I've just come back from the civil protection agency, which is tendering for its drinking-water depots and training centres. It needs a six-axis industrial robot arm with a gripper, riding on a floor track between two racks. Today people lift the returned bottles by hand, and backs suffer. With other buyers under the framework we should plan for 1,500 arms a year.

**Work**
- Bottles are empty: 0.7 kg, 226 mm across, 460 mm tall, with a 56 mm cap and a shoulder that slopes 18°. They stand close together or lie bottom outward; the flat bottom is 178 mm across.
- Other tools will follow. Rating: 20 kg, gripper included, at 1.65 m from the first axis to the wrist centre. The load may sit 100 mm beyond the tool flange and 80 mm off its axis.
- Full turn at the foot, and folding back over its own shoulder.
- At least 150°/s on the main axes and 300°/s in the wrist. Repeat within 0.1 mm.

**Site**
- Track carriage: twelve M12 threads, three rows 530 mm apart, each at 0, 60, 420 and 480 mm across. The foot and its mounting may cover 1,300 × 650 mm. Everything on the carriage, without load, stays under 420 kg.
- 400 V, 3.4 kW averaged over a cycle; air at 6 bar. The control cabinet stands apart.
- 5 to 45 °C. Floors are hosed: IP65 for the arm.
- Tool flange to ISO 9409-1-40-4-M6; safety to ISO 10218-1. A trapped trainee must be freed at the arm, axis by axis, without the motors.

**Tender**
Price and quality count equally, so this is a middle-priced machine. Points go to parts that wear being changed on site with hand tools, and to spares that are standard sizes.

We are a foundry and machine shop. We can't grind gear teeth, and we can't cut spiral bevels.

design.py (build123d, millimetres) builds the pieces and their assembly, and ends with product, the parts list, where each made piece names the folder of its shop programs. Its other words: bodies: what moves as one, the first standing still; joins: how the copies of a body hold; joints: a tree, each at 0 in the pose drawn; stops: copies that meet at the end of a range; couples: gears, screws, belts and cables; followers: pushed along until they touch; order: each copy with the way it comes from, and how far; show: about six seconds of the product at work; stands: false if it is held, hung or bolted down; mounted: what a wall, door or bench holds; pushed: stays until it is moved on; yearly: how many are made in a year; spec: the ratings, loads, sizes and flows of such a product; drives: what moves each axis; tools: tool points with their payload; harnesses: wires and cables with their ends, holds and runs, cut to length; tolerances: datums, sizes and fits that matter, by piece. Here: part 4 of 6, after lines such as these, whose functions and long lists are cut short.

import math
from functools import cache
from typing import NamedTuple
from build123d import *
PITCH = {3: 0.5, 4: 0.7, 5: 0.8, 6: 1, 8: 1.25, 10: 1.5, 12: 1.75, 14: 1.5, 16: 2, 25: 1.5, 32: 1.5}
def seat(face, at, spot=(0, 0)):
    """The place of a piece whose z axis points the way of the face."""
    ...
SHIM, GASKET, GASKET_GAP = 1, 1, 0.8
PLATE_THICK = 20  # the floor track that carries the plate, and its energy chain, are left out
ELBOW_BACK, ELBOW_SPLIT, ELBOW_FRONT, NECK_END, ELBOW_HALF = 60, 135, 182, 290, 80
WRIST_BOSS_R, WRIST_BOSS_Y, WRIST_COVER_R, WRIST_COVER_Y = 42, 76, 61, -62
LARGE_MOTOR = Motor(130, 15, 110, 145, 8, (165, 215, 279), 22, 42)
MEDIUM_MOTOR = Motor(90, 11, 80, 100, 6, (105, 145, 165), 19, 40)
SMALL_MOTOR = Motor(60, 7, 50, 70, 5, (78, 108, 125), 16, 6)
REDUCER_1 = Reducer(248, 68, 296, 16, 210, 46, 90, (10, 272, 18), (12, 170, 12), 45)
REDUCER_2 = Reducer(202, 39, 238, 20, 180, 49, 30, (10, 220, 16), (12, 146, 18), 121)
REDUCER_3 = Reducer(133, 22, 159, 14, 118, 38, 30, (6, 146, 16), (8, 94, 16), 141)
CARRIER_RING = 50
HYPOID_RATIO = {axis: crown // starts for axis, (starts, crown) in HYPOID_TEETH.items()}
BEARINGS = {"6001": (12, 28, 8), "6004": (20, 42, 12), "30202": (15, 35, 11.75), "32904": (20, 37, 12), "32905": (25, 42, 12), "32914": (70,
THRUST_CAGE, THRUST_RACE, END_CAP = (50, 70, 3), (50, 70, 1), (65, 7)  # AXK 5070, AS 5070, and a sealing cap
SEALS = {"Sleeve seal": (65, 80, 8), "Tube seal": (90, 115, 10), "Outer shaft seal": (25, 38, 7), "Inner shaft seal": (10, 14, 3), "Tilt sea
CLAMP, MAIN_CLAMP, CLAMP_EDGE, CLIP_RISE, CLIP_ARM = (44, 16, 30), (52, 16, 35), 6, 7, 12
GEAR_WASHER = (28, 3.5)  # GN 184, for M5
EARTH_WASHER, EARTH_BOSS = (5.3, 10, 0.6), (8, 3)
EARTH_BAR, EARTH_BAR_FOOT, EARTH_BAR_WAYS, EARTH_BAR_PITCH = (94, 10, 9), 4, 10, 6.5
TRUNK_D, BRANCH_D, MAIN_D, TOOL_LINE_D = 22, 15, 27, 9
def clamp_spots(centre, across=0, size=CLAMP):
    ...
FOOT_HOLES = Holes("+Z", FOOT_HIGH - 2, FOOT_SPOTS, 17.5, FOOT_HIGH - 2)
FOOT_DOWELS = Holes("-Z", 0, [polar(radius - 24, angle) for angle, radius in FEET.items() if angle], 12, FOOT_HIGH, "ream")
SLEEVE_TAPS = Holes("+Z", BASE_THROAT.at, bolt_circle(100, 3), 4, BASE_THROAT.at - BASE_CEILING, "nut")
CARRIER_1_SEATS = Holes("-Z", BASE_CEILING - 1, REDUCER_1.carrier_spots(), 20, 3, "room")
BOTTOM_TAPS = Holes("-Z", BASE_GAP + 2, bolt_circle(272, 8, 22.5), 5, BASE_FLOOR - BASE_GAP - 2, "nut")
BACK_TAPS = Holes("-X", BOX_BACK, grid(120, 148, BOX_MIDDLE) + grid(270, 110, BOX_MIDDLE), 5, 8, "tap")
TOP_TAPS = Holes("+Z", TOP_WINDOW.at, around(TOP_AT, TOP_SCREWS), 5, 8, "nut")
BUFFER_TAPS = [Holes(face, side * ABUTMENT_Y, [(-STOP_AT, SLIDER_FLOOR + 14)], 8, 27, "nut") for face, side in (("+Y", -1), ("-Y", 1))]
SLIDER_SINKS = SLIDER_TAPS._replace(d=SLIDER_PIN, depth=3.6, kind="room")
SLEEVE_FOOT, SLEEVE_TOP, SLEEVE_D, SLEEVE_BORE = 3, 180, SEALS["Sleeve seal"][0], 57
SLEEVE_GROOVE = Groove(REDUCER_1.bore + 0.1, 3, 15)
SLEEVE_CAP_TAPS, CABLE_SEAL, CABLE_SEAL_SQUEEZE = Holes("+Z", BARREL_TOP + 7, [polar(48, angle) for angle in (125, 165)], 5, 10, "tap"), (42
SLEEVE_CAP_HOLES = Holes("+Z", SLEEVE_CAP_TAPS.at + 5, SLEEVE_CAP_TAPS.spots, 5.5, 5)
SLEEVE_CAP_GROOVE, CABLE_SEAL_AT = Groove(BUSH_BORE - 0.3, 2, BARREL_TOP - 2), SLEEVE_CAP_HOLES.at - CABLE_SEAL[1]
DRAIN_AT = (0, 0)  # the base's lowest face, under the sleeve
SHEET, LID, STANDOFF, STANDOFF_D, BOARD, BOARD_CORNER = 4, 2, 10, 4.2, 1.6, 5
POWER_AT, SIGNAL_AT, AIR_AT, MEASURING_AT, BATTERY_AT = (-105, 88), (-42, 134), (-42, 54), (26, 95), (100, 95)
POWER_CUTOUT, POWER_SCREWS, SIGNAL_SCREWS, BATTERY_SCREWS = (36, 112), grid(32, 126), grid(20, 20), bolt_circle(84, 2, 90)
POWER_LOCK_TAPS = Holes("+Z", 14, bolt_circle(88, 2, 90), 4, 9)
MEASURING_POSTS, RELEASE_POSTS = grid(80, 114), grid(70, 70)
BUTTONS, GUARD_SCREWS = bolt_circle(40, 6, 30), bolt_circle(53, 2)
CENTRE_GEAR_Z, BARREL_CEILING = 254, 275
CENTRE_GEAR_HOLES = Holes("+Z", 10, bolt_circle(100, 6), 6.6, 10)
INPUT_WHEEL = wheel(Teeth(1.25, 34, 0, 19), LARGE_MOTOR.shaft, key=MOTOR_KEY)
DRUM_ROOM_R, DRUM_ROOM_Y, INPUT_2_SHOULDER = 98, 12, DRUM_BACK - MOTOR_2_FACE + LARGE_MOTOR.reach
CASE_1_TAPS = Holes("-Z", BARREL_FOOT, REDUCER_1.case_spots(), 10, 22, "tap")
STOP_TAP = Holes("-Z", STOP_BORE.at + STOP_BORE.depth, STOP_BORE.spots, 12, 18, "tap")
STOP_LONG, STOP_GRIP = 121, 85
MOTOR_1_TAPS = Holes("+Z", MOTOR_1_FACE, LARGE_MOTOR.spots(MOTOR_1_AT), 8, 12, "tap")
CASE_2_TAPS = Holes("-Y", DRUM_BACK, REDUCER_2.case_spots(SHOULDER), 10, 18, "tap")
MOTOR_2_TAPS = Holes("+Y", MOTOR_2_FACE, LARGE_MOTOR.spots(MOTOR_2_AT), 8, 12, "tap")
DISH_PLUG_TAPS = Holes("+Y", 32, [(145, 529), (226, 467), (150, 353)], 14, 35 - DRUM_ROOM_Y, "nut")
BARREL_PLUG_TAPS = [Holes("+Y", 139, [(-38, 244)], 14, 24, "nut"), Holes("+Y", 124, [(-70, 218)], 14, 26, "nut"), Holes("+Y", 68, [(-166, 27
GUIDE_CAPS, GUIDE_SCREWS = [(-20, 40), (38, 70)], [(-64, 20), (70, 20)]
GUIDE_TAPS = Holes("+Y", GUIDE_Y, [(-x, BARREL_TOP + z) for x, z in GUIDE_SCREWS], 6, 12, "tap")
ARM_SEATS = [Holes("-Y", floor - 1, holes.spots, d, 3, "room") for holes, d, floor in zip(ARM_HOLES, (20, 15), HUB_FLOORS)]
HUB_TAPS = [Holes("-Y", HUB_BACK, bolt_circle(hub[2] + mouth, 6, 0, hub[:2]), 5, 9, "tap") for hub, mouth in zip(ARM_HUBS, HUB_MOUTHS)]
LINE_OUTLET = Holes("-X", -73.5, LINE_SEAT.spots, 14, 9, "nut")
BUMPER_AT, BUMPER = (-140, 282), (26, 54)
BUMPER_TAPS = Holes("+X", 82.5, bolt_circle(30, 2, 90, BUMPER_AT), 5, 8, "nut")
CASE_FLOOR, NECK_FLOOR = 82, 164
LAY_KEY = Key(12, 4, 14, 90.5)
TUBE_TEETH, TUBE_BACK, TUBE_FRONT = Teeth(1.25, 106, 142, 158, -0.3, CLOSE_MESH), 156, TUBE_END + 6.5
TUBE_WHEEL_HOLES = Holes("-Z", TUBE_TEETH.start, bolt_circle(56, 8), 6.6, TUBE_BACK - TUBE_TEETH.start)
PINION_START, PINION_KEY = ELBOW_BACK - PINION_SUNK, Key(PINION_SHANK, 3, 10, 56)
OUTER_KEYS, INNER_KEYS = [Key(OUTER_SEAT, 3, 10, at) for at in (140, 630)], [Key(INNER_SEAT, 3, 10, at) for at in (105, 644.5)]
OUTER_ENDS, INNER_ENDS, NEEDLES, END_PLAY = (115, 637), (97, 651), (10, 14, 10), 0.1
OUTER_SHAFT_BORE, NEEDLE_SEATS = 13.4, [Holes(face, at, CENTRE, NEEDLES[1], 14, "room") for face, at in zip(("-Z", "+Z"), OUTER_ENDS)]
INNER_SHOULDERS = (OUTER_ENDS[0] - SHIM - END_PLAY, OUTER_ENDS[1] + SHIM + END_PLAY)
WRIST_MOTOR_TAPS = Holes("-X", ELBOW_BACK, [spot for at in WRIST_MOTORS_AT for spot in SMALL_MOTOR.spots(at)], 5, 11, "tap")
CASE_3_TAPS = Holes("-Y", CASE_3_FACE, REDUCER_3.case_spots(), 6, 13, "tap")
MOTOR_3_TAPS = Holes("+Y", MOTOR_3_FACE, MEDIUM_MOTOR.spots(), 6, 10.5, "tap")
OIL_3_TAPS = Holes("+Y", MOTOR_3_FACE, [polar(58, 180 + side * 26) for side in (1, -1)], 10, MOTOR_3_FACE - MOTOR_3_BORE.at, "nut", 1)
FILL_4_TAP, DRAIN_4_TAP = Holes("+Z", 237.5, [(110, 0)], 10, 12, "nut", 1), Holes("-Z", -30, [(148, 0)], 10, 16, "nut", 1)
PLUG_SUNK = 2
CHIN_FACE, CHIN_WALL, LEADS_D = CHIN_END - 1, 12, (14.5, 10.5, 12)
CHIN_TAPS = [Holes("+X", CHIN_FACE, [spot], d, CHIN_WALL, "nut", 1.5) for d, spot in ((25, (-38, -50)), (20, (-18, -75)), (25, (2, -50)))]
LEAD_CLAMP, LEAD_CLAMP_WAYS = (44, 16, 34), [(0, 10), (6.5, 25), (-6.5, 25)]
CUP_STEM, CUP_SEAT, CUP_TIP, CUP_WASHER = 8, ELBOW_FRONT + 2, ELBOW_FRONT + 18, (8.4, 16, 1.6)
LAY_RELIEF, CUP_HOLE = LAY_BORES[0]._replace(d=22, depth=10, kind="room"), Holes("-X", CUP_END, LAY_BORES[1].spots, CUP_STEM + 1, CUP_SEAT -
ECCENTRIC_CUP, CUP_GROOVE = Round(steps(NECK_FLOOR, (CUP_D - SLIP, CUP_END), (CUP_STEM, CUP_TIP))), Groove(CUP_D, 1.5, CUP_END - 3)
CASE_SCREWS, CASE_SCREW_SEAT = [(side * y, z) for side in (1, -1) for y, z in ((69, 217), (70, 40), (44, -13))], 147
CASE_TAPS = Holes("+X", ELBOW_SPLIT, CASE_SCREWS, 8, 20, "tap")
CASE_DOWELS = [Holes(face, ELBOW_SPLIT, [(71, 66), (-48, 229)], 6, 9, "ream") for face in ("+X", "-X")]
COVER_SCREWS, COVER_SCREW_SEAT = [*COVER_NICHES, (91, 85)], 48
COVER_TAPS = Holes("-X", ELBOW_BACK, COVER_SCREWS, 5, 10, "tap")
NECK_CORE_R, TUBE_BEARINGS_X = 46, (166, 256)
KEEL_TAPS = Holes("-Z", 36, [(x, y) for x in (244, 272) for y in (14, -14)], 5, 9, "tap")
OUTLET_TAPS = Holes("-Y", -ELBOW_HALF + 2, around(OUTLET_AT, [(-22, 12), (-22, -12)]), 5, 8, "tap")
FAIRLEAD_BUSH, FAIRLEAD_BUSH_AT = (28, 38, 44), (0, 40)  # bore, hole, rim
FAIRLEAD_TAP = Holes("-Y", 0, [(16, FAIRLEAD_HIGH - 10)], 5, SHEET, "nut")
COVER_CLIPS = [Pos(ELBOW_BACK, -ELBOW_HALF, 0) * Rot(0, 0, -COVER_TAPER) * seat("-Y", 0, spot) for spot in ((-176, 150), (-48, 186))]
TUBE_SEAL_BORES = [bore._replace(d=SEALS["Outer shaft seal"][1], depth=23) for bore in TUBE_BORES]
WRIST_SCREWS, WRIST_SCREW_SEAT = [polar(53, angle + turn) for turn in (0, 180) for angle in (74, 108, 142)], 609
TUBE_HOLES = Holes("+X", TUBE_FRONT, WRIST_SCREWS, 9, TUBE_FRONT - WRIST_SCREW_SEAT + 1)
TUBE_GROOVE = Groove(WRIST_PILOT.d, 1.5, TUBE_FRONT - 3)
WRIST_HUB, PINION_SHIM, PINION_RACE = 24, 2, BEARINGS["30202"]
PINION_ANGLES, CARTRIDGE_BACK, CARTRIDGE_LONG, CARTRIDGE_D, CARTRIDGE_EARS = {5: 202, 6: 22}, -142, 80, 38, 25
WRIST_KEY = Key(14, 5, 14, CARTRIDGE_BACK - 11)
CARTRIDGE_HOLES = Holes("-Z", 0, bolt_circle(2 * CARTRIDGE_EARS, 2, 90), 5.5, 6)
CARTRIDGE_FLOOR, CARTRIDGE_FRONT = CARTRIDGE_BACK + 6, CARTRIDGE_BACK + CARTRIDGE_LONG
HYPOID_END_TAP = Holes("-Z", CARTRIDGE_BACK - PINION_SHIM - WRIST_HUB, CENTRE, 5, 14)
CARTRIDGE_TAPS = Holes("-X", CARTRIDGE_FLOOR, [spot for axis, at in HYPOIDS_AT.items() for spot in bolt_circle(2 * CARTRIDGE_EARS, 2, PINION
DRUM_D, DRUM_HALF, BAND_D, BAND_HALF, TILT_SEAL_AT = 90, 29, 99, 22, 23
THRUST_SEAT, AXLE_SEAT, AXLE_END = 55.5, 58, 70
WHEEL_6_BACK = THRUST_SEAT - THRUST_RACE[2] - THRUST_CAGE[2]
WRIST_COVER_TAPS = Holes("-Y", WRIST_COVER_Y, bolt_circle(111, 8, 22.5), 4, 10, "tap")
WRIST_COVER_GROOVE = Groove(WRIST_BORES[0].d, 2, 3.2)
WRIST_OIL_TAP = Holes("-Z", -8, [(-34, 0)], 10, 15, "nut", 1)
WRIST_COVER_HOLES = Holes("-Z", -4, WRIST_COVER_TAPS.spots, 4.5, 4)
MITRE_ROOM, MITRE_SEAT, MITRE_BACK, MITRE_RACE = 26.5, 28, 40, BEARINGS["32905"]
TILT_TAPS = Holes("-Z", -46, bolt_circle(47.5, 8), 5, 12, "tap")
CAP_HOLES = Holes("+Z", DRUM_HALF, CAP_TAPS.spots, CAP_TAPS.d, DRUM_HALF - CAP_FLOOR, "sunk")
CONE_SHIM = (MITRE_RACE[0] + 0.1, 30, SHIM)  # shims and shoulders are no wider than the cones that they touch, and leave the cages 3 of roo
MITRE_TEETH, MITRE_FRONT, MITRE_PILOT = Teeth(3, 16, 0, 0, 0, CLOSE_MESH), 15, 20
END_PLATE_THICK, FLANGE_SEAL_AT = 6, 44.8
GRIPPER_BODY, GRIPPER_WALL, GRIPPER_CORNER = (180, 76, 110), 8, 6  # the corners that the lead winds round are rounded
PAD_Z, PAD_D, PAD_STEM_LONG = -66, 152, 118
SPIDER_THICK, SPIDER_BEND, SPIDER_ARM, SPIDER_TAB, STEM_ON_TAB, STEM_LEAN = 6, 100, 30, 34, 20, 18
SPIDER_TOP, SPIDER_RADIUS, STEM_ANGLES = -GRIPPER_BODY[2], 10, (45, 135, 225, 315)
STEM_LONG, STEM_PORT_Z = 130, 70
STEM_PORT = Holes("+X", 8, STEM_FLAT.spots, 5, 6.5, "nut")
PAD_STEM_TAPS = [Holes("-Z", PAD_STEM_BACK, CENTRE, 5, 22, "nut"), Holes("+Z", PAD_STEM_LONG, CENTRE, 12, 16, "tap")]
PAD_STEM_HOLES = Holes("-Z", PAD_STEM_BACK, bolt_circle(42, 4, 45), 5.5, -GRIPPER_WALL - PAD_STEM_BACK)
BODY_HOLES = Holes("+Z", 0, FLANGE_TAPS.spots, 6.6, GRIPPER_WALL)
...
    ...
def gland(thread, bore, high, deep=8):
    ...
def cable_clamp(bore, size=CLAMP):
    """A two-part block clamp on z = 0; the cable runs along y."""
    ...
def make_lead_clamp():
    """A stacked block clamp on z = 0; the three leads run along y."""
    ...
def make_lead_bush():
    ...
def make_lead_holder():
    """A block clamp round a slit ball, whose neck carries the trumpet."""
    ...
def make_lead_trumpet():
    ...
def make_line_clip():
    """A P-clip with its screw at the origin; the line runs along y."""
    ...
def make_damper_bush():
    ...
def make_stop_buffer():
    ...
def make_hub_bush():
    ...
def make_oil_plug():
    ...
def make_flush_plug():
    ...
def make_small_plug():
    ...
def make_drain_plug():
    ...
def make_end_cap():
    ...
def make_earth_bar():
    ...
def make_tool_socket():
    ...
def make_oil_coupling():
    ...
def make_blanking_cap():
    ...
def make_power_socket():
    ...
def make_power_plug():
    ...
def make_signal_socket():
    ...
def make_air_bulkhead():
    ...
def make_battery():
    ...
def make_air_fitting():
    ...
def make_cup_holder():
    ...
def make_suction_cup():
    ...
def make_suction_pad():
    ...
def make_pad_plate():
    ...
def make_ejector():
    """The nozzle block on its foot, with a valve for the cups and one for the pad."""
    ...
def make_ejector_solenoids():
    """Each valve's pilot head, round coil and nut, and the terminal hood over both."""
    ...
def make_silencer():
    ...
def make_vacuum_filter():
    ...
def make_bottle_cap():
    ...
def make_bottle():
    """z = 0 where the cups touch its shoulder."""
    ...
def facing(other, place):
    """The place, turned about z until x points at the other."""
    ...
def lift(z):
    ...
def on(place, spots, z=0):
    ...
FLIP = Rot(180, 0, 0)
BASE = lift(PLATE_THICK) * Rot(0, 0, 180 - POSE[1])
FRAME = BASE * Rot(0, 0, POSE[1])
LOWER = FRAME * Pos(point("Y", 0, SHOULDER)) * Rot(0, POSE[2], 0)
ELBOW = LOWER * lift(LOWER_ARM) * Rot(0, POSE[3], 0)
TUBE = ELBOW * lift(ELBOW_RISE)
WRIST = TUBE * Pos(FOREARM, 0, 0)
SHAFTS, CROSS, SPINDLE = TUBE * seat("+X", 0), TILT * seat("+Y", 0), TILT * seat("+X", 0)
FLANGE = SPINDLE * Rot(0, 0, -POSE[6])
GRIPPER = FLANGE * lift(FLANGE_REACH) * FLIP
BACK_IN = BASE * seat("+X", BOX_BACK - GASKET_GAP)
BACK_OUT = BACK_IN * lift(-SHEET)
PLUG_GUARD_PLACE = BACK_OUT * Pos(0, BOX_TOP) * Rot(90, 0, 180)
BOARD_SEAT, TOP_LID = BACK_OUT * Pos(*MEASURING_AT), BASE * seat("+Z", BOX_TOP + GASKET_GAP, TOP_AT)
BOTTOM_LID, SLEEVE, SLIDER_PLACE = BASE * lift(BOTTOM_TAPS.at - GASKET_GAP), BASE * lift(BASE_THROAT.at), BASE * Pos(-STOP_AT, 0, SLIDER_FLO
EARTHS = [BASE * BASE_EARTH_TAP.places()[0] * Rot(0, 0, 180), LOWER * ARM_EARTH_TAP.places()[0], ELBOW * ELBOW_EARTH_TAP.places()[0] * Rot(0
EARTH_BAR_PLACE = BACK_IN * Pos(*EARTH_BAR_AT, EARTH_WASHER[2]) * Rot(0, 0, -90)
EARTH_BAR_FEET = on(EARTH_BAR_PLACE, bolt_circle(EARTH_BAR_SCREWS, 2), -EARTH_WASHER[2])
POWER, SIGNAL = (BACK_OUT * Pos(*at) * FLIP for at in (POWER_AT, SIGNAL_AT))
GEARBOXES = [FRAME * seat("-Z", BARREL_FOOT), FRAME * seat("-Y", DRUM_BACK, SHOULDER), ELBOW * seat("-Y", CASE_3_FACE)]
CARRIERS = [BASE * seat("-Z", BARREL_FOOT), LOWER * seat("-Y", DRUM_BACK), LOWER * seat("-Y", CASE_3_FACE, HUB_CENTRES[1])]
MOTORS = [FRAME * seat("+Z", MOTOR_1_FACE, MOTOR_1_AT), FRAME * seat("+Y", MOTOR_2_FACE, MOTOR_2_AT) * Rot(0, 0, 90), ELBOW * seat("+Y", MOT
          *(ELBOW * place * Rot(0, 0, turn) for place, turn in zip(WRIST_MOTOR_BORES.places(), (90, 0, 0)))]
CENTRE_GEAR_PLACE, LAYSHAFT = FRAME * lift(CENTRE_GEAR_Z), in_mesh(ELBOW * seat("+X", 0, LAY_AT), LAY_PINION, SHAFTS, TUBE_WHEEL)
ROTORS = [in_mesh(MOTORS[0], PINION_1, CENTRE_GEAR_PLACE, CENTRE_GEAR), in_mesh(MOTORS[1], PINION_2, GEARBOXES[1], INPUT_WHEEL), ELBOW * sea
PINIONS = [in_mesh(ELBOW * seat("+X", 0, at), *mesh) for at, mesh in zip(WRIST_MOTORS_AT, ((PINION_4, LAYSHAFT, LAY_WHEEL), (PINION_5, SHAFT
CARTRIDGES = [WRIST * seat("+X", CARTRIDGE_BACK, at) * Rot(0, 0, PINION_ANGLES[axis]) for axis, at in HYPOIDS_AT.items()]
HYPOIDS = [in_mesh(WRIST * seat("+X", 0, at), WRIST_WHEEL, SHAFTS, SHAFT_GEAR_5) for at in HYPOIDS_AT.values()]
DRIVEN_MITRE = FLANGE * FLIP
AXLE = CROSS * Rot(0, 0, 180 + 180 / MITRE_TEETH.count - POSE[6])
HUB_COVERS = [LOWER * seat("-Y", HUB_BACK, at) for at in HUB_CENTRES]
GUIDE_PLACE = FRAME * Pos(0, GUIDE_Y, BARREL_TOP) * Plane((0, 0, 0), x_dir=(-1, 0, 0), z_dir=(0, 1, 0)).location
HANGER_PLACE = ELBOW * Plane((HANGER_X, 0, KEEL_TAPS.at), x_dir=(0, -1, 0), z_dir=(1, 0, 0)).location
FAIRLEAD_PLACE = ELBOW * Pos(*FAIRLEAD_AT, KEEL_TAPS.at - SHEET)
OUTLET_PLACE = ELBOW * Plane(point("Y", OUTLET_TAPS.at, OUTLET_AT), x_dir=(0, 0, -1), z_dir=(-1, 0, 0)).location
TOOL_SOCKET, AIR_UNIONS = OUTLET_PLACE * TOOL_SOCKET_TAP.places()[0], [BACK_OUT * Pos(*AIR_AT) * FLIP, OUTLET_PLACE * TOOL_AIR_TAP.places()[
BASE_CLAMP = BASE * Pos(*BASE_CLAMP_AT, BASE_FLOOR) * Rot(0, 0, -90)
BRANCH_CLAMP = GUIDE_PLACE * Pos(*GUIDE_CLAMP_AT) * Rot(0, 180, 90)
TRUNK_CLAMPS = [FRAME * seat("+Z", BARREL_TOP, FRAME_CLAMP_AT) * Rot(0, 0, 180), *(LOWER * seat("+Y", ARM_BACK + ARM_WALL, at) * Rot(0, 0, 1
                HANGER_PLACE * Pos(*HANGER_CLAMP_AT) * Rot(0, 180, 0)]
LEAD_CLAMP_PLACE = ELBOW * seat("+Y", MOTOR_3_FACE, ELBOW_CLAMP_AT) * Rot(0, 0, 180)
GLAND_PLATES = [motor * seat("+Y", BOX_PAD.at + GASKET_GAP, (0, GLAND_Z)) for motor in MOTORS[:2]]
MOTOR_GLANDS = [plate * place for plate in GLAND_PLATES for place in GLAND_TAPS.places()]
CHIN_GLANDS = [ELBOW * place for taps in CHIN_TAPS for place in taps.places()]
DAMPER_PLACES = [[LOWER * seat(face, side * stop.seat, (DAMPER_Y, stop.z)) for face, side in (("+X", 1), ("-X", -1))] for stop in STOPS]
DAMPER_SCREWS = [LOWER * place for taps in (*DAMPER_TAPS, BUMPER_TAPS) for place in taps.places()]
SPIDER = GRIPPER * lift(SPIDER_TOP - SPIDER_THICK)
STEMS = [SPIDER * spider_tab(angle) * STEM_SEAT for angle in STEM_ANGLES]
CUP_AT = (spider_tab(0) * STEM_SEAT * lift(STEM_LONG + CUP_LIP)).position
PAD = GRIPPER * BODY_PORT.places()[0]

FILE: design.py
EJECTOR, MANIFOLD_PLACE = GRIPPER * Pos(*EJECTOR_AT, SPIDER_TOP), SPIDER * Pos(MANIFOLD_X, 0, 0)

FITTINGS = [EJECTOR * EJECTOR_SUPPLY.places()[0], *(EJECTOR * port * lift(FILTER_HIGH) for port in VACUUM_PORTS), PAD * PAD_STEM_TAPS[0].places()[0],
            *(MANIFOLD_PLACE * place for place in MANIFOLD_INLET.places() + MANIFOLD_OUTLETS.places()), *(stem * STEM_PORT.places()[0] for stem in STEMS)]
LINE_CLIPS = [*(ELBOW * place * Rot(0, 0, -90) for place in COVER_CLIPS), FAIRLEAD_PLACE * FAIRLEAD_TAP.places()[0] * Rot(0, 0, 90)]
TRUMPET_PLACE = SPIDER * Pos(*TRUMPET_AT) * Rot(0, 0, 90) * Rot(0, 180, 0)
RACES = {"6001": [LAYSHAFT * lift(CASE_FLOOR - 8), LAYSHAFT * lift(NECK_FLOOR)], "30202": [place * lift(z) for place in CARTRIDGES for z in (0, CARTRIDGE_LONG - PINION_RACE[2])],
         "6004": [SHAFTS * lift(TUBE_BACK), SHAFTS * lift(TUBE_FRONT - 12)], "32905": [place * lift(MITRE_SEAT) for place in (FLANGE, DRIVEN_MITRE)]}
SMALL_KEYS = [*(place * PINION_KEY.place for place in PINIONS), *(SHAFTS * key.place for key in OUTER_KEYS + INNER_KEYS)]
GEAR_ENDS = [*(rotor * lift(-LARGE_MOTOR.reach) * FLIP for rotor in ROTORS[:2]), GEARBOXES[1] * lift(INPUT_2_SHOULDER - INPUT_WHEEL.teeth.end) * FLIP, *(place * HYPOID_END_TAP.places()[0] for place in HYPOIDS), AXLE * lift(AXLE_END)]
CUP_PLACE = ELBOW * seat("+X", 0, *CUP_HOLE.spots)
WRIST_LID = WRIST * seat("+Y", WRIST_COVER_Y)
FLUSH_PLUGS = [frame * place for frame, taps in ((ELBOW, OIL_3_TAPS), (ELBOW, FILL_4_TAP), (ELBOW, DRAIN_4_TAP), (WRIST_LID, WRIST_OIL_TAP)) for place in taps.places(-PLUG_SUNK)]
SQUEEZE, PINCH = lift(0.6), lift((GASKET_GAP - GASKET) / 2)

if __name__ == "__main__":
    def copies(piece, places, frame=Location()):
        return [frame * place * piece for place in places]

    lid_screw, clamp_screw = button_screw(5, 10), cap_screw(4, 35)
    assembly = Compound(children=[
        BASE * lift(-PLATE_THICK) * make_carriage_plate(),  # Carriage plate-1
        BASE * make_base(),  # Base-1
        *copies(ring(17, 30, 3), FOOT_HOLES.places(), BASE),  # Foot washer
        *copies(cap_screw(16, 60), FOOT_HOLES.places(3), BASE),  # Foot bolt
        BASE * FOOT_DOWELS.places(-15)[0] * dowel(12, 30),  # Foot dowel-1
        BASE * facing(*FOOT_DOWELS.places(15)) * FLIP * diamond_pin(12, 30),  # Foot diamond pin-1
        BOTTOM_LID * PINCH * make_bottom_gasket(),  # Bottom gasket-1
        BOTTOM_LID * lift(-SHEET) * make_bottom_cover(),  # Bottom cover-1
        *copies(lid_screw, BOTTOM_TAPS.places(GASKET_GAP + SHEET), BASE),  # Bottom cover screw
        BOTTOM_LID * Pos(*DRAIN_AT, -SHEET) * FLIP * make_drain_plug(),  # Drain plug-1
        BASE_CLAMP * cable_clamp(MAIN_D, MAIN_CLAMP),  # Base clamp-1
        *copies(cap_screw(4, 40), on(BASE_CLAMP, clamp_spots((0, 0), 0, MAIN_CLAMP), MAIN_CLAMP[2])),  # Base clamp screw
        SLEEVE * make_cable_sleeve(),  # Cable sleeve-1
        SLEEVE * make_sleeve_flange(),  # Sleeve flange-1
        *copies(make_sleeve_bush(), [lift(SLEEVE_TOP), FLIP], SLEEVE),  # Sleeve bush
        SLEEVE * lift(SLEEVE_GROOVE.at) * o_ring(*SLEEVE_GROOVE.ring),  # Sleeve O-ring-1
        *copies(cap_screw(4, 12), SLEEVE_TAPS.places(5), BASE),  # Sleeve screw
        SLIDER_PLACE * make_stop_slider(),  # Stop slider-1
        *copies(make_stop_buffer(), [taps.places()[0] for taps in BUFFER_TAPS], BASE),  # Stop buffer
        *copies(make_shoulder_screw(), SLIDER_SINKS.places(-SLIDER_SINKS.depth), BASE),  # Slider screw
        BACK_IN * PINCH * make_connector_gasket(),  # Connector gasket-1
        BACK_OUT * make_connector_plate(),  # Connector plate-1
        *copies(lid_screw, BACK_TAPS.places(GASKET_GAP + SHEET)[2:], BASE),  # Connector plate screw
        PLUG_GUARD_PLACE * make_plug_guard(),  # Plug guard-1
        *copies(button_screw(5, 12), BACK_TAPS.places(GASKET_GAP + SHEET + LID)[:2], BASE),  # Plug guard screw
        POWER * make_power_socket(),  # Power socket-1
        *copies(cap_screw(4, 8), on(POWER, POWER_SCREWS, 4)),  # Power socket screw
        POWER * make_power_plug(),  # Power plug-1
        *copies(cap_screw(4, 16), POWER_LOCK_TAPS.places(10), POWER),  # Power plug screw
        SIGNAL * make_signal_socket(),  # Signal socket-1
        *copies(cap_screw(3, 8), on(SIGNAL, SIGNAL_SCREWS, 3)),  # Signal socket screw
        *copies(make_air_bulkhead(), AIR_UNIONS),  # Air bulkhead
        *copies(ring(*EARTH_WASHER), EARTHS + EARTH_BAR_FEET),  # Earth washer
        *copies(lift(EARTH_WASHER[2] + 1) * lid_screw, EARTHS),  # Earth screw
        EARTH_BAR_PLACE * make_earth_bar(),  # Earth bar-1
        *copies(lift(EARTH_WASHER[2] + EARTH_BAR_FOOT) * lid_screw, EARTH_BAR_FEET),  # Earth bar screw
        BACK_IN * Pos(*BATTERY_AT) * make_battery(),  # Battery-1
        *copies(cap_screw(4, 8), on(BACK_IN * Pos(*BATTERY_AT), BATTERY_SCREWS, 4)),  # Battery screw
        BOARD_SEAT * lift(STANDOFF) * make_measurement_board(),  # Measurement board-1
        TOP_LID * lift(-LID - GASKET_GAP) * PINCH * make_button_gasket(),  # Button gasket-1
        TOP_LID * lift(-LID) * make_button_plate(),  # Button plate-1
        *copies(lid_screw, TOP_TAPS.places(GASKET_GAP + LID), BASE),  # Button plate screw
        TOP_LID * lift(-STANDOFF - BOARD) * make_brake_release_board(),  # Brake release board-1
        *copies(ring(3, STANDOFF_D, STANDOFF), on(BOARD_SEAT, MEASURING_POSTS) + on(TOP_LID * FLIP, RELEASE_POSTS)),  # Standoff
        *copies(cap_screw(3, 8), on(BOARD_SEAT, MEASURING_POSTS, STANDOFF + BOARD) + on(TOP_LID * FLIP, RELEASE_POSTS, STANDOFF + BOARD)),  # Board screw
        TOP_LID * PINCH * make_button_boot(),  # Button boot-1
        TOP_LID * lift(GASKET_GAP) * make_button_guard(),  # Button guard-1
        *copies(cap_screw(3, 10), on(TOP_LID * FLIP, GUARD_SCREWS, LID)),  # Guard screw

        GEARBOXES[0] * reducer_case(REDUCER_1),  # Reducer 1 case-1
        CARRIERS[0] * reducer_carrier(REDUCER_1),  # Reducer 1 carrier-1
        GEARBOXES[0] * reducer_input(REDUCER_1),  # Reducer 1 input-1
        GEARBOXES[0] * SQUEEZE * face_ring(REDUCER_1.spigot),  # Reducer 1 O-ring-1
        *copies(cap_screw(10, 35), CASE_1_TAPS.places(REDUCER_1.thick), FRAME),  # Case 1 screw
        *copies(cap_screw(12, 40), CARRIER_1_SEATS.places(-CARRIER_1_SEATS.depth), BASE),  # Carrier 1 screw
        CENTRE_GEAR_PLACE * make_centre_gear(),  # Centre gear-1
        *copies(cap_screw(6, 20), CENTRE_GEAR_HOLES.places(), CENTRE_GEAR_PLACE),  # Centre gear screw
        FRAME * make_frame(),  # Frame-1
        FRAME * lift(BARREL_CEILING + 9) * FLIP * lip_seal(*SEALS["Sleeve seal"]),  # Sleeve seal-1
        FRAME * make_sleeve_cap(),  # Sleeve cap-1
        FRAME * lift(SLEEVE_CAP_GROOVE.at) * o_ring(*SLEEVE_CAP_GROOVE.ring),  # Sleeve cap O-ring-1
        *copies(button_screw(5, 12), SLEEVE_CAP_HOLES.places(), FRAME),  # Sleeve cap screw
        FRAME * lift(CABLE_SEAL_AT) * ring(MAIN_D, CABLE_SEAL[0] + 2 * CABLE_SEAL_SQUEEZE, CABLE_SEAL[1]),  # Cable seal-1
        FRAME * STOP_TAP.places()[0] * make_stop_pin(),  # Stop pin-1
        FRAME * STOP_TAP.places(STOP_GRIP)[0] * cap_screw(12, 100),  # Stop pin screw-1
        FRAME * DISH_PLUG_TAPS.places()[0] * make_oil_plug(),  # Oil plug-1
        *copies(make_oil_plug(), [BARREL_PLUG_TAPS[2].places()[0], DISH_PLUG_TAPS.places()[1]], FRAME),  # Level plug
        *copies(make_oil_plug(), [BARREL_PLUG_TAPS[0].places()[0], DISH_PLUG_TAPS.places()[2]], FRAME),  # Magnetic plug
        FRAME * BARREL_PLUG_TAPS[1].places()[0] * make_oil_coupling(),  # Oil coupling-1
        GUIDE_PLACE * make_frame_bracket(),  # Frame bracket-1
        *copies(cap_screw(6, 14), GUIDE_TAPS.places(SHEET), FRAME),  # Frame bracket screw
        *copies(make_blanking_cap(), on(GUIDE_PLACE, GUIDE_CAPS, SHEET)),  # Blanking cap
        BRANCH_CLAMP * cable_clamp(BRANCH_D),  # Branch clamp-1
        *copies(clamp_screw, on(BRANCH_CLAMP, clamp_spots((0, 0)), CLAMP[2])),  # Branch clamp screw
        *copies(motor_stator(LARGE_MOTOR), MOTORS[:2]),  # Large motor stator
        *copies(motor_brake(LARGE_MOTOR), MOTORS[:2]),  # Large motor brake
        *copies(motor_resolver(LARGE_MOTOR), MOTORS[:2]),  # Large motor resolver
        *copies(motor_rotor(LARGE_MOTOR), ROTORS[:2]),  # Large motor rotor
        *copies(SQUEEZE * face_ring(LARGE_MOTOR.pilot), MOTORS[:2]),  # Large motor O-ring
        *copies(cap_screw(8, 25), MOTOR_1_TAPS.places(LARGE_MOTOR.flange) + MOTOR_2_TAPS.places(LARGE_MOTOR.flange), FRAME),  # Large motor screw
        *copies(lift(BOX_TAPS.at) * PINCH * make_motor_cover_gasket(), MOTORS[:2]),  # Motor cover gasket
        *copies(lift(BOX_TAPS.at + GASKET_GAP) * make_motor_cover(), MOTORS[:2]),  # Motor cover
        *copies(cap_screw(4, 12), [motor * place for motor in MOTORS[:2] for place in BOX_TAPS.places(GASKET_GAP + MOTOR_COVER_HIGH - 5)]),  # Motor cover screw
        *copies(lift(-GASKET_GAP) * PINCH * make_gland_gasket(), GLAND_PLATES),  # Gland gasket
        *copies(make_gland_plate(), GLAND_PLATES),  # Gland plate
        *copies(button_screw(4, 12), [place for plate in GLAND_PLATES for place in on(plate, GLAND_SCREWS, SHEET)]),  # Gland plate screw
        *copies(gland(GLAND_TAPS.d, 8, 18, 6), MOTOR_GLANDS[::2]),  # Motor gland
        *copies(gland(GLAND_TAPS.d, 5.6, 18, 6), MOTOR_GLANDS[1::2]),  # Resolver gland
        ROTORS[0] * lift(-LARGE_MOTOR.reach) * make_axis_1_pinion(),  # Axis 1 pinion-1

        ROTORS[1] * lift(-LARGE_MOTOR.reach) * make_axis_2_pinion(),  # Axis 2 pinion-1
        GEARBOXES[1] * lift(INPUT_2_SHOULDER - INPUT_WHEEL.teeth.end) * make_axis_2_gear(),  # Axis 2 gear-1
        *copies(make_gear_end_washer(), GEAR_ENDS),  # Gear end washer
        *copies(lift(GEAR_WASHER[1]) * countersunk_screw(5, 16), GEAR_ENDS),  # Gear end screw
        GEARBOXES[1] * reducer_case(REDUCER_2),  # Reducer 2 case-1
        CARRIERS[1] * reducer_carrier(REDUCER_2),  # Reducer 2 carrier-1
        GEARBOXES[1] * reducer_input(REDUCER_2),  # Reducer 2 input-1
        GEARBOXES[1] * SQUEEZE * face_ring(REDUCER_2.spigot),  # Reducer 2 O-ring-1
        *copies(cap_screw(10, 35), CASE_2_TAPS.places(REDUCER_2.thick), FRAME),  # Case 2 screw
        *copies(cap_screw(12, 40), ARM_SEATS[0].places(-ARM_SEATS[0].depth), LOWER),  # Carrier 2 screw
        LOWER * make_lower_arm(),  # Lower arm-1
        *copies(make_shoulder_hub_cover(), PolarLocations(0, 2).locations, HUB_COVERS[0]),  # Shoulder hub cover
        *copies(make_elbow_hub_cover(), PolarLocations(0, 2).locations, HUB_COVERS[1]),  # Elbow hub cover
        *copies(make_hub_bush(), HUB_COVERS),  # Hub bush
        *copies(lid_screw, [place for taps in HUB_TAPS for place in taps.places(SHEET)], LOWER),  # Hub cover screw
        *copies(make_shoulder_damper(), DAMPER_PLACES[0]),  # Shoulder damper
        *copies(make_elbow_damper(), DAMPER_PLACES[1]),  # Elbow damper
        *copies(make_damper_bush(), DAMPER_SCREWS),  # Damper bush
        *copies(lift(DAMPER_BUSH[1]) * button_screw(5, 12), DAMPER_SCREWS),  # Damper screw
        LOWER * seat("+X", BUMPER_TAPS.at, BUMPER_AT) * make_arm_bumper(),  # Arm bumper-1
        LOWER * LINE_OUTLET.places()[0] * gland(14, TOOL_LINE_D, 16, 6),  # Line gland-1
        *copies(cable_clamp(TRUNK_D), TRUNK_CLAMPS),  # Trunk clamp
        *copies(clamp_screw, [place for clamp in TRUNK_CLAMPS for place in on(clamp, clamp_spots((0, 0)), CLAMP[2])]),  # Trunk clamp screw
        CHIN_GLANDS[0] * gland(CHIN_TAPS[0].d, LEADS_D[0], 14, 6),  # Trunk gland-1
        CHIN_GLANDS[1] * gland(CHIN_TAPS[1].d, LEADS_D[1], 14, 6),  # Signal gland-1
        CHIN_GLANDS[2] * gland(CHIN_TAPS[2].d, LEADS_D[2], 14, 6),  # Elbow gland-1
        LEAD_CLAMP_PLACE * make_lead_clamp(),  # Lead clamp-1
        *copies(cap_screw(4, 40), on(LEAD_CLAMP_PLACE, clamp_spots((0, 0)), LEAD_CLAMP[2])),  # Lead clamp screw

        GEARBOXES[2] * reducer_case(REDUCER_3),  # Reducer 3 case-1
        CARRIERS[2] * reducer_carrier(REDUCER_3),  # Reducer 3 carrier-1
        GEARBOXES[2] * reducer_input(REDUCER_3),  # Reducer 3 input-1
        GEARBOXES[2] * SQUEEZE * face_ring(REDUCER_3.spigot),  # Reducer 3 O-ring-1
        *copies(cap_screw(6, 25), CASE_3_TAPS.places(REDUCER_3.thick), ELBOW),  # Case 3 screw
        *copies(cap_screw(8, 30), ARM_SEATS[1].places(-ARM_SEATS[1].depth), LOWER),  # Carrier 3 screw
        *copies(FLIP * SQUEEZE * face_ring(CARRIER_RING), [CARRIERS[1] * lift(REDUCER_2.high), CARRIERS[2] * lift(REDUCER_3.high)]),  # Carrier O-ring
        ELBOW * make_elbow_housing(),  # Elbow housing-1
        MOTORS[2] * motor_stator(MEDIUM_MOTOR),  # Elbow motor stator-1
        MOTORS[2] * motor_brake(MEDIUM_MOTOR),  # Elbow motor brake-1
        MOTORS[2] * motor_resolver(MEDIUM_MOTOR),  # Elbow motor resolver-1
        ROTORS[2] * motor_rotor(MEDIUM_MOTOR),  # Elbow motor rotor-1
        MOTORS[2] * SQUEEZE * face_ring(MEDIUM_MOTOR.pilot),  # Elbow motor O-ring-1
        *copies(cap_screw(6, 20), MOTOR_3_TAPS.places(MEDIUM_MOTOR.flange), ELBOW),  # Elbow motor screw
        *copies(motor_stator(SMALL_MOTOR), MOTORS[3:]),  # Wrist motor stator
        *copies(motor_brake(SMALL_MOTOR), MOTORS[3:]),  # Wrist motor brake
        *copies(motor_resolver(SMALL_MOTOR), MOTORS[3:]),  # Wrist motor resolver
        *copies(lift(ELBOW_BACK) * FLIP * motor_rotor(SMALL_MOTOR), PINIONS),  # Wrist motor rotor
        *copies(SQUEEZE * face_ring(SMALL_MOTOR.pilot), MOTORS[3:]),  # Wrist motor O-ring
        *copies(cap_screw(5, 16), WRIST_MOTOR_TAPS.places(SMALL_MOTOR.flange), ELBOW),  # Wrist motor screw
        ELBOW * make_rear_cover(),  # Rear cover-1
        *copies(cap_screw(5, 20), COVER_TAPS.places(ELBOW_BACK - COVER_SCREW_SEAT), ELBOW),  # Rear cover screw
        ELBOW * make_neck_housing(),  # Neck housing-1
        ELBOW * CASE_DOWELS[0].places(-8)[0] * dowel(6, 16),  # Neck dowel-1
        ELBOW * facing(*CASE_DOWELS[0].places(-8)) * diamond_pin(6, 16),  # Neck diamond pin-1
        *copies(cap_screw(8, 30), CASE_TAPS.places(CASE_SCREW_SEAT - ELBOW_SPLIT), ELBOW),  # Neck screw
        HANGER_PLACE * make_elbow_bracket(),  # Elbow bracket-1
        *copies(lid_screw, KEEL_TAPS.places(SHEET)[:2], ELBOW),  # Elbow bracket screw
        FAIRLEAD_PLACE * make_lead_bracket(),  # Lead bracket-1
        FAIRLEAD_PLACE * Pos(*FAIRLEAD_BUSH_AT) * make_lead_bush(),  # Lead bush-1
        *copies(lid_screw, KEEL_TAPS.places(SHEET)[2:], ELBOW),  # Lead bracket screw
        OUTLET_PLACE * make_socket_bracket(),  # Socket bracket-1
        *copies(lid_screw, OUTLET_TAPS.places(SHEET), ELBOW),  # Socket bracket screw
        TOOL_SOCKET * make_tool_socket(),  # Tool socket-1
        *copies(make_flush_plug(), FLUSH_PLUGS),  # Flush oil plug

        PINIONS[0] * make_axis_4_pinion(),  # Axis 4 pinion-1
        LAYSHAFT * make_lay_gear(),  # Lay gear-1
        LAYSHAFT * make_lay_pinion(),  # Lay pinion-1
        *copies(inner_ring("6001"), RACES["6001"]),  # Lay bearing inner
        *copies(outer_ring("6001"), RACES["6001"]),  # Lay bearing outer
        LAYSHAFT * LAY_KEY.place * key_bar(LAY_KEY),  # Lay key-1
        CUP_PLACE * make_eccentric_cup(),  # Eccentric cup-1
        CUP_PLACE * lift(CUP_GROOVE.at) * o_ring(*CUP_GROOVE.ring),  # Eccentric cup O-ring-1
        CUP_PLACE * lift(CUP_SEAT) * ring(*CUP_WASHER),  # Eccentric cup washer-1
        CUP_PLACE * lift(CUP_SEAT + CUP_WASHER[2]) * make_cup_nut(),  # Eccentric cup nut-1
        *copies(key_bar(PINION_KEY), SMALL_KEYS),  # Gear key
        SHAFTS * make_tube_gear(),  # Tube gear-1
        *copies(cap_screw(6, 30), TUBE_WHEEL_HOLES.places(), SHAFTS),  # Tube gear screw
        SHAFTS * lift(TUBE_BEARINGS_X[0] - SHIM) * ring(70.1, 79, SHIM),  # Tube shim-1
        TUBE * make_forearm_tube(),  # Forearm tube-1
        SHAFTS * lift(TUBE_BEARINGS_X[0]) * inner_ring("32914"),  # Rear tube bearing inner-1
        SHAFTS * lift(TUBE_BEARINGS_X[0]) * outer_ring("32914"),  # Rear tube bearing outer-1
        SHAFTS * lift(TUBE_BEARINGS_X[1]) * inner_ring("32916"),  # Front tube bearing inner-1
        SHAFTS * lift(TUBE_BEARINGS_X[1]) * outer_ring("32916"),  # Front tube bearing outer-1
        SHAFTS * make_seal_ring(),  # Seal ring-1
        SHAFTS * lift(NECK_END - 1) * FLIP * lip_seal(*SEALS["Tube seal"]),  # Tube seal-1

        PINIONS[1] * make_axis_5_pinion(),  # Axis 5 pinion-1
        PINIONS[2] * make_axis_6_pinion(),  # Axis 6 pinion-1
        SHAFTS * make_axis_5_gear(),  # Axis 5 gear-1
        SHAFTS * make_axis_6_gear(),  # Axis 6 gear-1
        SHAFTS * make_outer_shaft(),  # Outer shaft-1
        SHAFTS * make_inner_shaft(),  # Inner shaft-1
        *copies(inner_ring("6004"), RACES["6004"]),  # Shaft bearing inner
        *copies(outer_ring("6004"), RACES["6004"]),  # Shaft bearing outer
        *copies(lip_seal(*SEALS["Outer shaft seal"]), [bore.places(-bore.depth)[0] for bore in TUBE_SEAL_BORES], TUBE),  # Outer shaft seal
        *copies(lip_seal(*SEALS["Inner shaft seal"]), [bore.places(-bore.depth)[0] for bore in NEEDLE_SEATS], SHAFTS),  # Inner shaft seal
        *copies(ring(NEEDLES[0] + 0.06, *NEEDLES[1:]), [bore.places(-NEEDLES[2])[0] for bore in NEEDLE_SEATS], SHAFTS),  # Needle bearing
        *copies(ring(10.2, 20, SHIM), [lift(INNER_SHOULDERS[0]), lift(INNER_SHOULDERS[1] - SHIM)], SHAFTS),  # Thrust washer
        SHAFTS * make_outer_shaft_gear(),  # Outer shaft gear-1
        SHAFTS * make_inner_shaft_gear(),  # Inner shaft gear-1

        WRIST * make_wrist_housing(),  # Wrist housing-1

        SHAFTS * lift(TUBE_GROOVE.at) * o_ring(*TUBE_GROOVE.ring),  # Wrist O-ring-1
        *copies(cap_screw(8, 30), TUBE_HOLES._replace(face="-X", at=WRIST_SCREW_SEAT).places(), TUBE),  # Wrist screw
        *copies(make_pinion_cartridge(), CARTRIDGES),  # Pinion cartridge
        *copies(cap_screw(5, 16), CARTRIDGE_TAPS.places(CARTRIDGE_HOLES.depth), WRIST),  # Cartridge screw
        HYPOIDS[0] * hypoid_pinion(5),  # Hypoid 5 pinion-1
        HYPOIDS[1] * hypoid_pinion(6),  # Hypoid 6 pinion-1
        *copies(inner_ring("30202"), RACES["30202"]),  # Pinion bearing inner
        *copies(outer_ring("30202"), RACES["30202"]),  # Pinion bearing outer
        *copies(lift(CARTRIDGE_FRONT) * ring(15.1, 21, SHIM), HYPOIDS),  # Pinion head shim
        *copies(lift(CARTRIDGE_BACK - PINION_SHIM) * ring(15.1, 21, PINION_SHIM), HYPOIDS),  # Pinion shim
        *copies(key_bar(WRIST_KEY), [place * WRIST_KEY.place for place in HYPOIDS]),  # Wrist gear key
        *copies(make_wrist_gear(), [HYPOIDS[0] * lift(HYPOID_END_TAP.at), HYPOIDS[1] * lift(CARTRIDGE_BACK - PINION_SHIM) * FLIP]),  # Wrist gear
        CROSS * make_hypoid_wheel_5(),  # Hypoid 5 wheel-1
        *copies(countersunk_screw(5, 16), TILT_TAPS.places(6), CROSS),  # Hypoid wheel screw
        CROSS * make_tilt_body(),  # Tilt body-1
        CROSS * make_tilt_cap(),  # Tilt cap-1
        *copies(countersunk_screw(4, 12), CAP_HOLES.places(), CROSS),  # Tilt cap screw
        CROSS * lift(TILT_SEAL_AT) * lip_seal(*SEALS["Tilt seal"]),  # Tilt seal-1
        CROSS * FLIP * lift(TILT_SEAL_AT) * lip_seal(*SEALS["Outer tilt seal"]),  # Outer tilt seal-1
        CROSS * lift(TILT_TAPS.at) * inner_ring("32904"),  # Tilt bearing inner-1
        CROSS * lift(TILT_TAPS.at) * outer_ring("32904"),  # Tilt bearing outer-1
        CROSS * lift(TILT_TAPS.at - SHIM) * ring(20.1, 25, SHIM),  # Tilt shim-1
        WRIST_LID * make_wrist_cover(),  # Wrist cover-1
        WRIST_LID * lift(WRIST_COVER_GROOVE.at) * o_ring(*WRIST_COVER_GROOVE.ring),  # Wrist cover O-ring-1
        *copies(cap_screw(4, 12), WRIST_COVER_TAPS.places(WRIST_COVER_HOLES.depth), WRIST),  # Wrist cover screw
        AXLE * make_hypoid_wheel_6(),  # Hypoid 6 wheel-1
        AXLE * make_tilt_axle(),  # Tilt axle-1
        CROSS * lift(AXLE_SEAT) * inner_ring("32905"),  # Axle bearing inner-1
        CROSS * lift(AXLE_SEAT) * outer_ring("32905"),  # Axle bearing outer-1
        CROSS * lift(AXLE_SEAT - SHIM) * ring(*CONE_SHIM),  # Wheel shim-1
        CROSS * lift(WHEEL_6_BACK) * ring(*THRUST_CAGE),  # Axle thrust bearing-1
        CROSS * lift(THRUST_SEAT - THRUST_RACE[2]) * ring(*THRUST_RACE),  # Axle thrust washer-1
        CROSS * lift(AXLE_END) * make_end_cap(),  # Axle end cap-1
        CROSS * lift(MITRE_BACK) * ring(*CONE_SHIM),  # Axle shim-1
        CROSS * lift(MITRE_SEAT) * inner_ring("32905"),  # Mitre bearing inner-1
        CROSS * lift(MITRE_SEAT) * outer_ring("32905"),  # Mitre bearing outer-1
        DRIVEN_MITRE * make_mitre_gear(),  # Mitre gear-1
        *copies(lift(MITRE_SEAT - SHIM) * ring(*CONE_SHIM), [AXLE, DRIVEN_MITRE]),  # Mitre shim
        FLANGE * make_tool_flange(),  # Tool flange-1
        FLANGE * lift(-MITRE_FRONT) * ring(20.1, 24, SHIM),  # Flange shim-1
        *copies(inner_ring("32905"), RACES["32905"]),  # Flange bearing inner
        *copies(outer_ring("32905"), RACES["32905"]),  # Flange bearing outer
        *copies(lift(FLANGE_SEAL_AT) * FLIP * lip_seal(*SEALS["Flange seal"]), [FLANGE, DRIVEN_MITRE]),  # Flange seal
        DRIVEN_MITRE * lift(MITRE_BACK) * make_shaft_end_plate(),  # Shaft end plate-1
        DRIVEN_MITRE * lift(MITRE_BACK + END_PLATE_THICK) * countersunk_screw(8, 20),  # Shaft end screw-1

        GRIPPER * make_centring_ring(),  # Centring ring-1
        GRIPPER * BODY_PIN.places(-5)[0] * dowel(6, 10),  # Tool dowel-1
        GRIPPER * make_gripper_body(),  # Gripper body-1
        *copies(cap_screw(6, 16), on(GRIPPER * FLIP, BODY_HOLES.spots, GRIPPER_WALL)),  # Tool screw
        SPIDER * make_gripper_spider(),  # Gripper spider-1
        *copies(cap_screw(6, 14), BODY_TAPS.places(SPIDER_THICK), GRIPPER),  # Spider screw
        *copies(make_cup_stem(), STEMS),  # Cup stem
        *copies(FLIP * lift(SPIDER_THICK) * button_screw(8, 20), STEMS),  # Stem screw
        *copies(lift(STEM_LONG) * make_cup_holder(), STEMS),  # Cup nipple
        *copies(lift(STEM_LONG) * make_suction_cup(), STEMS),  # Suction cup
        PAD * make_pad_stem(),  # Pad stem-1
        *copies(cap_screw(5, 12), PAD_STEM_HOLES.places(), PAD),  # Pad stem screw
        PAD * lift(PAD_STEM_LONG) * make_pad_plate(),  # Pad plate-1
        PAD * lift(PAD_STEM_LONG) * make_suction_pad(),  # Suction pad-1
        MANIFOLD_PLACE * make_vacuum_manifold(),  # Vacuum manifold-1
        MANIFOLD_PLACE * MANIFOLD_PLUG.places()[0] * make_small_plug(),  # Manifold plug-1
        *copies(cap_screw(5, 20), MANIFOLD_HOLES.places(), MANIFOLD_PLACE),  # Manifold screw
        EJECTOR * make_ejector(),  # Ejector-1
        EJECTOR * make_ejector_solenoids(),  # Ejector solenoids-1
        *copies(lid_screw, on(EJECTOR, EJECTOR_SCREWS, SHEET)),  # Ejector screw
        *copies(make_silencer(), EJECTOR_EXHAUSTS.places(), EJECTOR),  # Silencer
        *copies(make_vacuum_filter(), VACUUM_PORTS, EJECTOR),  # Vacuum filter
        *copies(make_air_fitting(), FITTINGS),  # Air fitting
        *copies(make_line_clip(), LINE_CLIPS),  # Line clip
        *copies(lift(SHEET) * lid_screw, LINE_CLIPS),  # Line clip screw
        TRUMPET_PLACE * make_lead_holder(),  # Lead holder-1
        TRUMPET_PLACE * TRUMPET_AIM * make_lead_trumpet(),  # Lead trumpet-1
        *copies(cap_screw(4, 40), on(TRUMPET_PLACE, clamp_spots((0, 0), 0, TRUMPET), TRUMPET[2])),  # Lead holder screw
        SPIDER * lift(CUP_AT.Z) * make_bottle(),  # Bottle-1
        SPIDER * lift(CUP_AT.Z) * make_bottle_cap(),  # Bottle cap-1
    ])


# ---------------------------------------------------------------- what each piece is
WHITE, STEEL, ZINC, BRIGHT, BLACK = "#d9dfdb paint", "steel", "zinc steel", "aluminium", "black plastic"
MADE = {
    ("ductile iron", WHITE): ["Base", "Frame", "Lower arm"],
    ("aluminium A356", WHITE): ["Elbow housing", "Neck housing", "Rear cover", "Forearm tube", "Wrist housing"],
    ("aluminium A380", WHITE): ["Motor cover"],
    ("mild steel S235", WHITE): ["Carriage plate"],
    ("steel DC01", WHITE): ["Bottom cover", "Connector plate", "Plug guard", "Button plate", "Frame bracket", "Elbow bracket", "Socket bracket"],
    ("aluminium 5052-H32", WHITE): ["Shoulder hub cover", "Elbow hub cover", "Gland plate"],
    ("aluminium 5052-H32", BRIGHT): ["Gripper spider"],
    ("aluminium 6061-T6", WHITE): ["Wrist cover"],
    ("aluminium 6061-T6", BRIGHT): ["Gripper body", "Cup stem", "Pad stem", "Vacuum manifold", "Centring ring", "Sleeve flange", "Sleeve cap"],
    ("case-hardening steel 16MnCr5", STEEL): ["Centre gear", "Axis 1 pinion", "Axis 2 pinion", "Axis 2 gear", "Axis 4 pinion", "Lay gear", "Lay pinion", "Tube gear", "Axis 5 pinion", "Axis 6 pinion",
                                              "Axis 5 gear", "Axis 6 gear", "Outer shaft gear", "Inner shaft gear", "Wrist gear", "Mitre gear", "Tilt axle"],
    ("alloy steel 42CrMo4", STEEL): ["Outer shaft"],
    ("alloy steel 42CrMo4", "blackened steel"): ["Tool flange"],
    ("hardened shaft steel", STEEL): ["Inner shaft"],
    ("steel C45", STEEL): ["Pinion cartridge", "Tilt cap", "Cable sleeve", "Seal ring"],
    ("steel C45", "blackened steel"): ["Shaft end plate", "Eccentric cup"],
    ("alloy steel 42CrMo4", ZINC): ["Stop pin", "Stop slider"],
    ("ductile iron", "blackened steel"): ["Tilt body"],
    ("acetal (POM)", "white plastic"): ["Sleeve bush", "Button guard"],
    ("rubber NBR", "#c4ccc8 rubber"): ["Shoulder damper", "Elbow damper"],
    ("rubber NBR", "black rubber"): ["Arm bumper"],
    ("FR4", "green plastic"): ["Measurement board", "Brake release board"],
    ("rubber NBR", "dark grey rubber"): ["Bottom gasket", "Connector gasket", "Button gasket", "Motor cover gasket", "Gland gasket", "Button boot"],
    ("steel DC01", ZINC): ["Lead bracket"],
}
STANDARD = {
    "ISO4762 M3x8 with thread lock": ["Signal socket screw", "Board screw"],
    "ISO4762 M3x10": ["Guard screw"],
    "ISO4762 M4x8 with thread lock": ["Power socket screw"],
    "ISO4762 M4x8 with nylon patch": ["Battery screw"],
    "ISO4762 M4x12 with thread lock": ["Sleeve screw", "Motor cover screw", "Wrist cover screw"],
    "ISO4762 M4x16": ["Power plug screw"],
    "ISO4762 M5x16 with thread lock": ["Wrist motor screw", "Cartridge screw"],
    "ISO4762 M5x12 with thread lock": ["Pad stem screw"],
    "ISO4762 M5x20 with thread lock": ["Rear cover screw", "Manifold screw"],
    "ISO4762 M4x35 with thread lock": ["Branch clamp screw", "Trunk clamp screw"],
    "ISO4762 M4x40 with thread lock": ["Base clamp screw", "Lead clamp screw", "Lead holder screw"],
    "ISO4762 M6x14 with thread lock": ["Spider screw", "Frame bracket screw"],
    "ISO4762 M6x16 with thread lock": ["Tool screw"],
    "ISO4762 M6x20 with thread lock": ["Centre gear screw", "Elbow motor screw"],
    "ISO4762 M6x25 with thread lock": ["Case 3 screw"],
    "ISO4762 M6x30 with thread lock": ["Tube gear screw"],
    "ISO4762 M8x25 with thread lock": ["Large motor screw"],
    "ISO4762 M8x30": ["Carrier 3 screw", "Neck screw", "Wrist screw"],
    "ISO4762 M10x35": ["Case 1 screw", "Case 2 screw"],
    "ISO4762 M12x40": ["Carrier 1 screw", "Carrier 2 screw"],
    "ISO4762 M12x100": ["Stop pin screw"],
    "ISO4762 M16x60": ["Foot bolt"],
    "ISO7380 M5x10 with thread lock": ["Bottom cover screw", "Connector plate screw", "Button plate screw", "Hub cover screw", "Elbow bracket screw", "Lead bracket screw", "Socket bracket screw", "Ejector screw", "Line clip screw"],
    "ISO7380 M4x12 with thread lock": ["Gland plate screw"], "ISO7380 M5x10": ["Earth screw", "Earth bar screw"], "ISO7380 M5x12 with thread lock": ["Damper screw", "Sleeve cap screw", "Plug guard screw"],
    "ISO7380 M8x20 with thread lock": ["Stem screw"],
    "ISO10642 M4x12 with thread lock": ["Tilt cap screw"],
    "ISO10642 M5x16 with thread lock": ["Hypoid wheel screw", "Gear end screw"],
    "ISO10642 M8x20 with thread lock": ["Shaft end screw"],
    "ISO4032 M8 with thread lock": ["Eccentric cup nut"], "ISO7089 M8": ["Eccentric cup washer"],
    "ISO7089 M16": ["Foot washer"], "ISO2338 12x30": ["Foot dowel"], "ISO2338 6x16": ["Neck dowel"], "ISO2338 6x10": ["Tool dowel"], "STANDOFF M3x10": ["Standoff"],
    **{"ORING {}x{}".format(*groove.ring): [f"{name} O-ring"] for name, groove in
       (("Sleeve", SLEEVE_GROOVE), ("Sleeve cap", SLEEVE_CAP_GROOVE), ("Eccentric cup", CUP_GROOVE), ("Wrist", TUBE_GROOVE), ("Wrist cover", WRIST_COVER_GROOVE))},
    "BEARING 6001": ["Lay bearing inner", "Lay bearing outer"], "BEARING 6004": ["Shaft bearing inner", "Shaft bearing outer"],
}


def tapped(*features, frames=(Location(),)):
    return [{"male": False, "d": f.d, "pitch": f.pitch, "from": (frame * top).position, "to": (frame * floor).position} for frame in frames for f in features for top, floor in zip(f.places(), f.places(-f.depth))]


def stud(d, length, pitch=None):
    return [{"male": True, "d": d, "pitch": pitch or PITCH[d], "from": [0, 0, 0], "to": [0, 0, -length]}]


def bought(name, material, finish, grams, threads=()):
    return {"bought": name, "material": material, "finish": finish, "grams": grams, **({"threads": threads} if threads else {})}


def servo(name, rating, finish, grams, **threads):
    """Every motor's shaft stands in gear oil, so each is ordered with a lip seal in its flange."""
    return {f"{name} {part}": bought(f"AC servo motor {rating}, oil-tight with FKM shaft seal", STEEL, STEEL if part == "rotor" else finish, mass, threads.get(part)) for part, mass in zip(("stator", "rotor", "brake", "resolver"), grams)}


def cycloid(number, unit, rating, grams, threads=()):
    name = f"cycloidal reducer {unit.ratio}:1, {rating}, with main bearings and seal"
    return {f"Reducer {number} case": bought(name, STEEL, WHITE, grams[0]), f"Reducer {number} carrier": bought(name, STEEL, STEEL, grams[1], tapped(carrier_taps(unit))), f"Reducer {number} input": bought(name, STEEL, STEEL, grams[2], threads)}


def rolling(name, kind, number, grams):
    return {f"{name} {part}": bought(f"{kind} bearing {number}, {'x'.join(map(str, BEARINGS[number]))}", STEEL, STEEL, round(grams * share)) for part, share in (("inner", 0.35), ("outer", 0.65))}


EJECTOR_NAME = "twin vacuum ejector 6 bar, each side with suction and blow-off solenoid valves 24 V 1 W, check valve and vacuum switch"
UNITS = {
    **servo("Large motor", "400 V 3 kW, 11 Nm, with resolver and 24 V brake 16 Nm", WHITE, (6500, 3200, 2000, 800), rotor=tapped(ROTOR_END_TAP), resolver=tapped(BOX_TAPS, BOX_PAD)),
    **servo("Elbow motor", "400 V 1.2 kW, 3.6 Nm, with resolver and 24 V brake 5 Nm", "black paint", (2400, 1000, 900, 300)),
    **servo("Wrist motor", "400 V 400 W, 1.27 Nm, with resolver and 24 V brake 1.5 Nm", "black paint", (850, 300, 350, 100)),
    **cycloid(1, REDUCER_1, "hollow, 1470 Nm rated", (11000, 18500, 2500), tapped(INPUT_1_TAPS)),
    **cycloid(2, REDUCER_2, "1400 Nm rated", (5200, 12400, 400), tapped(INPUT_2_TAP)),
    **cycloid(3, REDUCER_3, "412 Nm rated", (1900, 4200, 200)),
    **rolling("Rear tube bearing", "tapered roller", "32914", 490), **rolling("Front tube bearing", "tapered roller", "32916", 550),
    **rolling("Tilt bearing", "tapered roller", "32904", 56), **rolling("Axle bearing", "tapered roller", "32905", 64), **rolling("Pinion bearing", "tapered roller", "30202", 54),
    **rolling("Mitre bearing", "tapered roller", "32905", 64), **rolling("Flange bearing", "tapered roller", "32905", 64),
    **{f"Hypoid {axis} {part}": bought(f"hypoid reducer set {ratio}:1, lapped pair", STEEL, STEEL, *more) for axis, ratio in HYPOID_RATIO.items() for part, *more in (("pinion", 190, tapped(HYPOID_END_TAP)), ("wheel", 300))},
    **{name: bought("lip seal {}x{}x{} FKM".format(*size), "rubber FKM", "black rubber", grams) for (name, size), grams in zip(SEALS.items(), (22, 60, 9, 0.5, 10, 12, 5))},
    # Shims set the mounting distance of each hypoid pinion (pinion head), of hypoid wheel 5 (axle) and of the mitres, and the preload of the bearings (tube, pinion, wheel, tilt, flange).
    # The axle's thrust washer sets that of hypoid wheel 6, whose ground back is the needles' other race.
    # Each pack of shims is picked at assembly, as the thrust washers are, and is drawn as one ring
    **{f"{name} shim": bought(f"shim rings DIN 988 {size}", STEEL, STEEL, grams) for name, size, grams in (("Pinion", "15x21x2", 3), ("Pinion head", "15x21x1", 1))},
    **{f"{name} shim": bought(f"precision shim rings {size}", STEEL, STEEL, grams) for name, size, grams in
       (("Tube", "70x79x1", 8), ("Tilt", "20x25x1", 1.4), ("Wheel", "25x30x1", 1.7), ("Axle", "25x30x1", 1.7), ("Mitre", "25x30x1", 1.7), ("Flange", "20x24x1", 1))},
    "Axle thrust bearing": bought("needle thrust bearing AXK 5070, 50x70x3", STEEL, STEEL, 37),
    "Axle thrust washer": bought("hardened thrust washer AS 5070, 50x70x1", STEEL, STEEL, 14),
    "Axle end cap": bought("rubber-coated sealing cap 65x7", STEEL, WHITE, 35),
    "Cable seal": bought("slit sealing insert 42x12, with a hole for each cable", "rubber NBR", "black rubber", 12),  # its holes are drawn as one
    "Drain plug": bought("breather drain plug M14x1.5", "brass", "chrome", 10, stud(14, SHEET)),
    "Earth bar": bought("earth bar with 10 screw terminals to 4 mm2", "brass", "brass", 50),
    "Tool socket": bought("M12 panel socket, 8 poles, M16x1.5, with solder cups, potted after wiring", "brass", "chrome", 22, stud(16, 8, 1.5)),
    "Gear end washer": bought("countersunk shaft-end washer GN 184 28x3.5 for M5", STEEL, "blackened steel", 15),
    "Earth washer": bought("toothed lock washer DIN 6798 A for M5", STEEL, ZINC, 0.3),
    "Stop buffer": bought("polyurethane stop buffer 25x15, 95 Shore A, with M8 stud", "TPU", "black rubber", 22, stud(8, 12)),
    "Hub bush": bought("split bell-mouthed cable bush for a 50 mm hole, 44 mm bore", "PA6", "#d9dfdb plastic", 17),
    "Damper bush": bought("headed compression limiter for M5, 5 long", STEEL, ZINC, 1),
    "Flush oil plug": bought("socket pipe plug DIN 906 M10x1 with thread sealant", STEEL, WHITE, 3, stud(10, 8, 1)),
    **{name: bought(f"two-part cable clamp for {d} mm", "PA6", BLACK, 18) for name, d in (("Base clamp", MAIN_D), ("Branch clamp", BRANCH_D), ("Trunk clamp", TRUNK_D))},
    **{f"{name} O-ring": {"bought": f"ORING {spigot + 1}x2"} for name, spigot in (("Reducer 1", REDUCER_1.spigot), ("Reducer 2", REDUCER_2.spigot), ("Reducer 3", REDUCER_3.spigot), ("Carrier", CARRIER_RING),
                                                                                ("Large motor", LARGE_MOTOR.pilot), ("Elbow motor", MEDIUM_MOTOR.pilot), ("Wrist motor", SMALL_MOTOR.pilot))},
    "Foot diamond pin": bought("diamond locating dowel pin 12x30, hardened and ground, shank m6", STEEL, STEEL, 22),
    "Neck diamond pin": bought("diamond locating dowel pin 6x16, hardened and ground, shank m6", STEEL, STEEL, 3),
    "Slider screw": bought("shoulder screw ISO 7379 10x16 M8 with thread lock", STEEL, "blackened steel", 25, stud(8, 13)),
    "Power socket": bought("heavy-duty bulkhead socket, 46 poles and leading earth contact, 500 V 16 A", BRIGHT, "black paint", 260, tapped(POWER_LOCK_TAPS)),
    "Power plug": bought("heavy-duty hood plug of the floor cable, 46 poles and leading earth contact, 500 V 16 A", BRIGHT, "black paint", 380),  # the two floor cables and the signal plug are left out
    "Signal socket": bought("M23 flange socket, 12 poles", "brass", "chrome", 45),
    "Air bulkhead": bought("push-in bulkhead union M14x1.5 for 6 mm hose", "brass", "chrome", 25, stud(14, 8)),
    "Battery": bought("lithium backup battery 3.6 V 17 Ah, with fuse and protection", "ABS", "blue plastic", 120),
    **{name: bought("screw plug DIN 908 M14x1.5 with seal", STEEL, WHITE, 22, stud(14, 10)) for name in ("Oil plug", "Level plug")},
    "Magnetic plug": bought("magnetic screw plug DIN 908 M14x1.5 with seal", STEEL, "blackened steel", 22, stud(14, 10)),
    "Manifold plug": bought("screw plug M8x1 with seal", "brass", "chrome", 4, stud(8, 5, 1)),
    "Oil coupling": bought("oil quick coupling M14x1.5 with dust cap", STEEL, "#3a1418 paint", 110, stud(14, 10)),
    "Blanking cap": bought("blanking cap M25x1.5 for a spare connector", "PA6", "#d9dfdb plastic", 30, stud(25, 6)),
    "Motor gland": bought("cable gland M16x1.5 for 4.5 to 10 mm", "PA6", "#d9dfdb plastic", 6, stud(16, 6, 1.5)),
    "Resolver gland": bought("cable gland M16x1.5 with reducing seal for 2 to 6 mm", "PA6", "#d9dfdb plastic", 6, stud(16, 6, 1.5)),
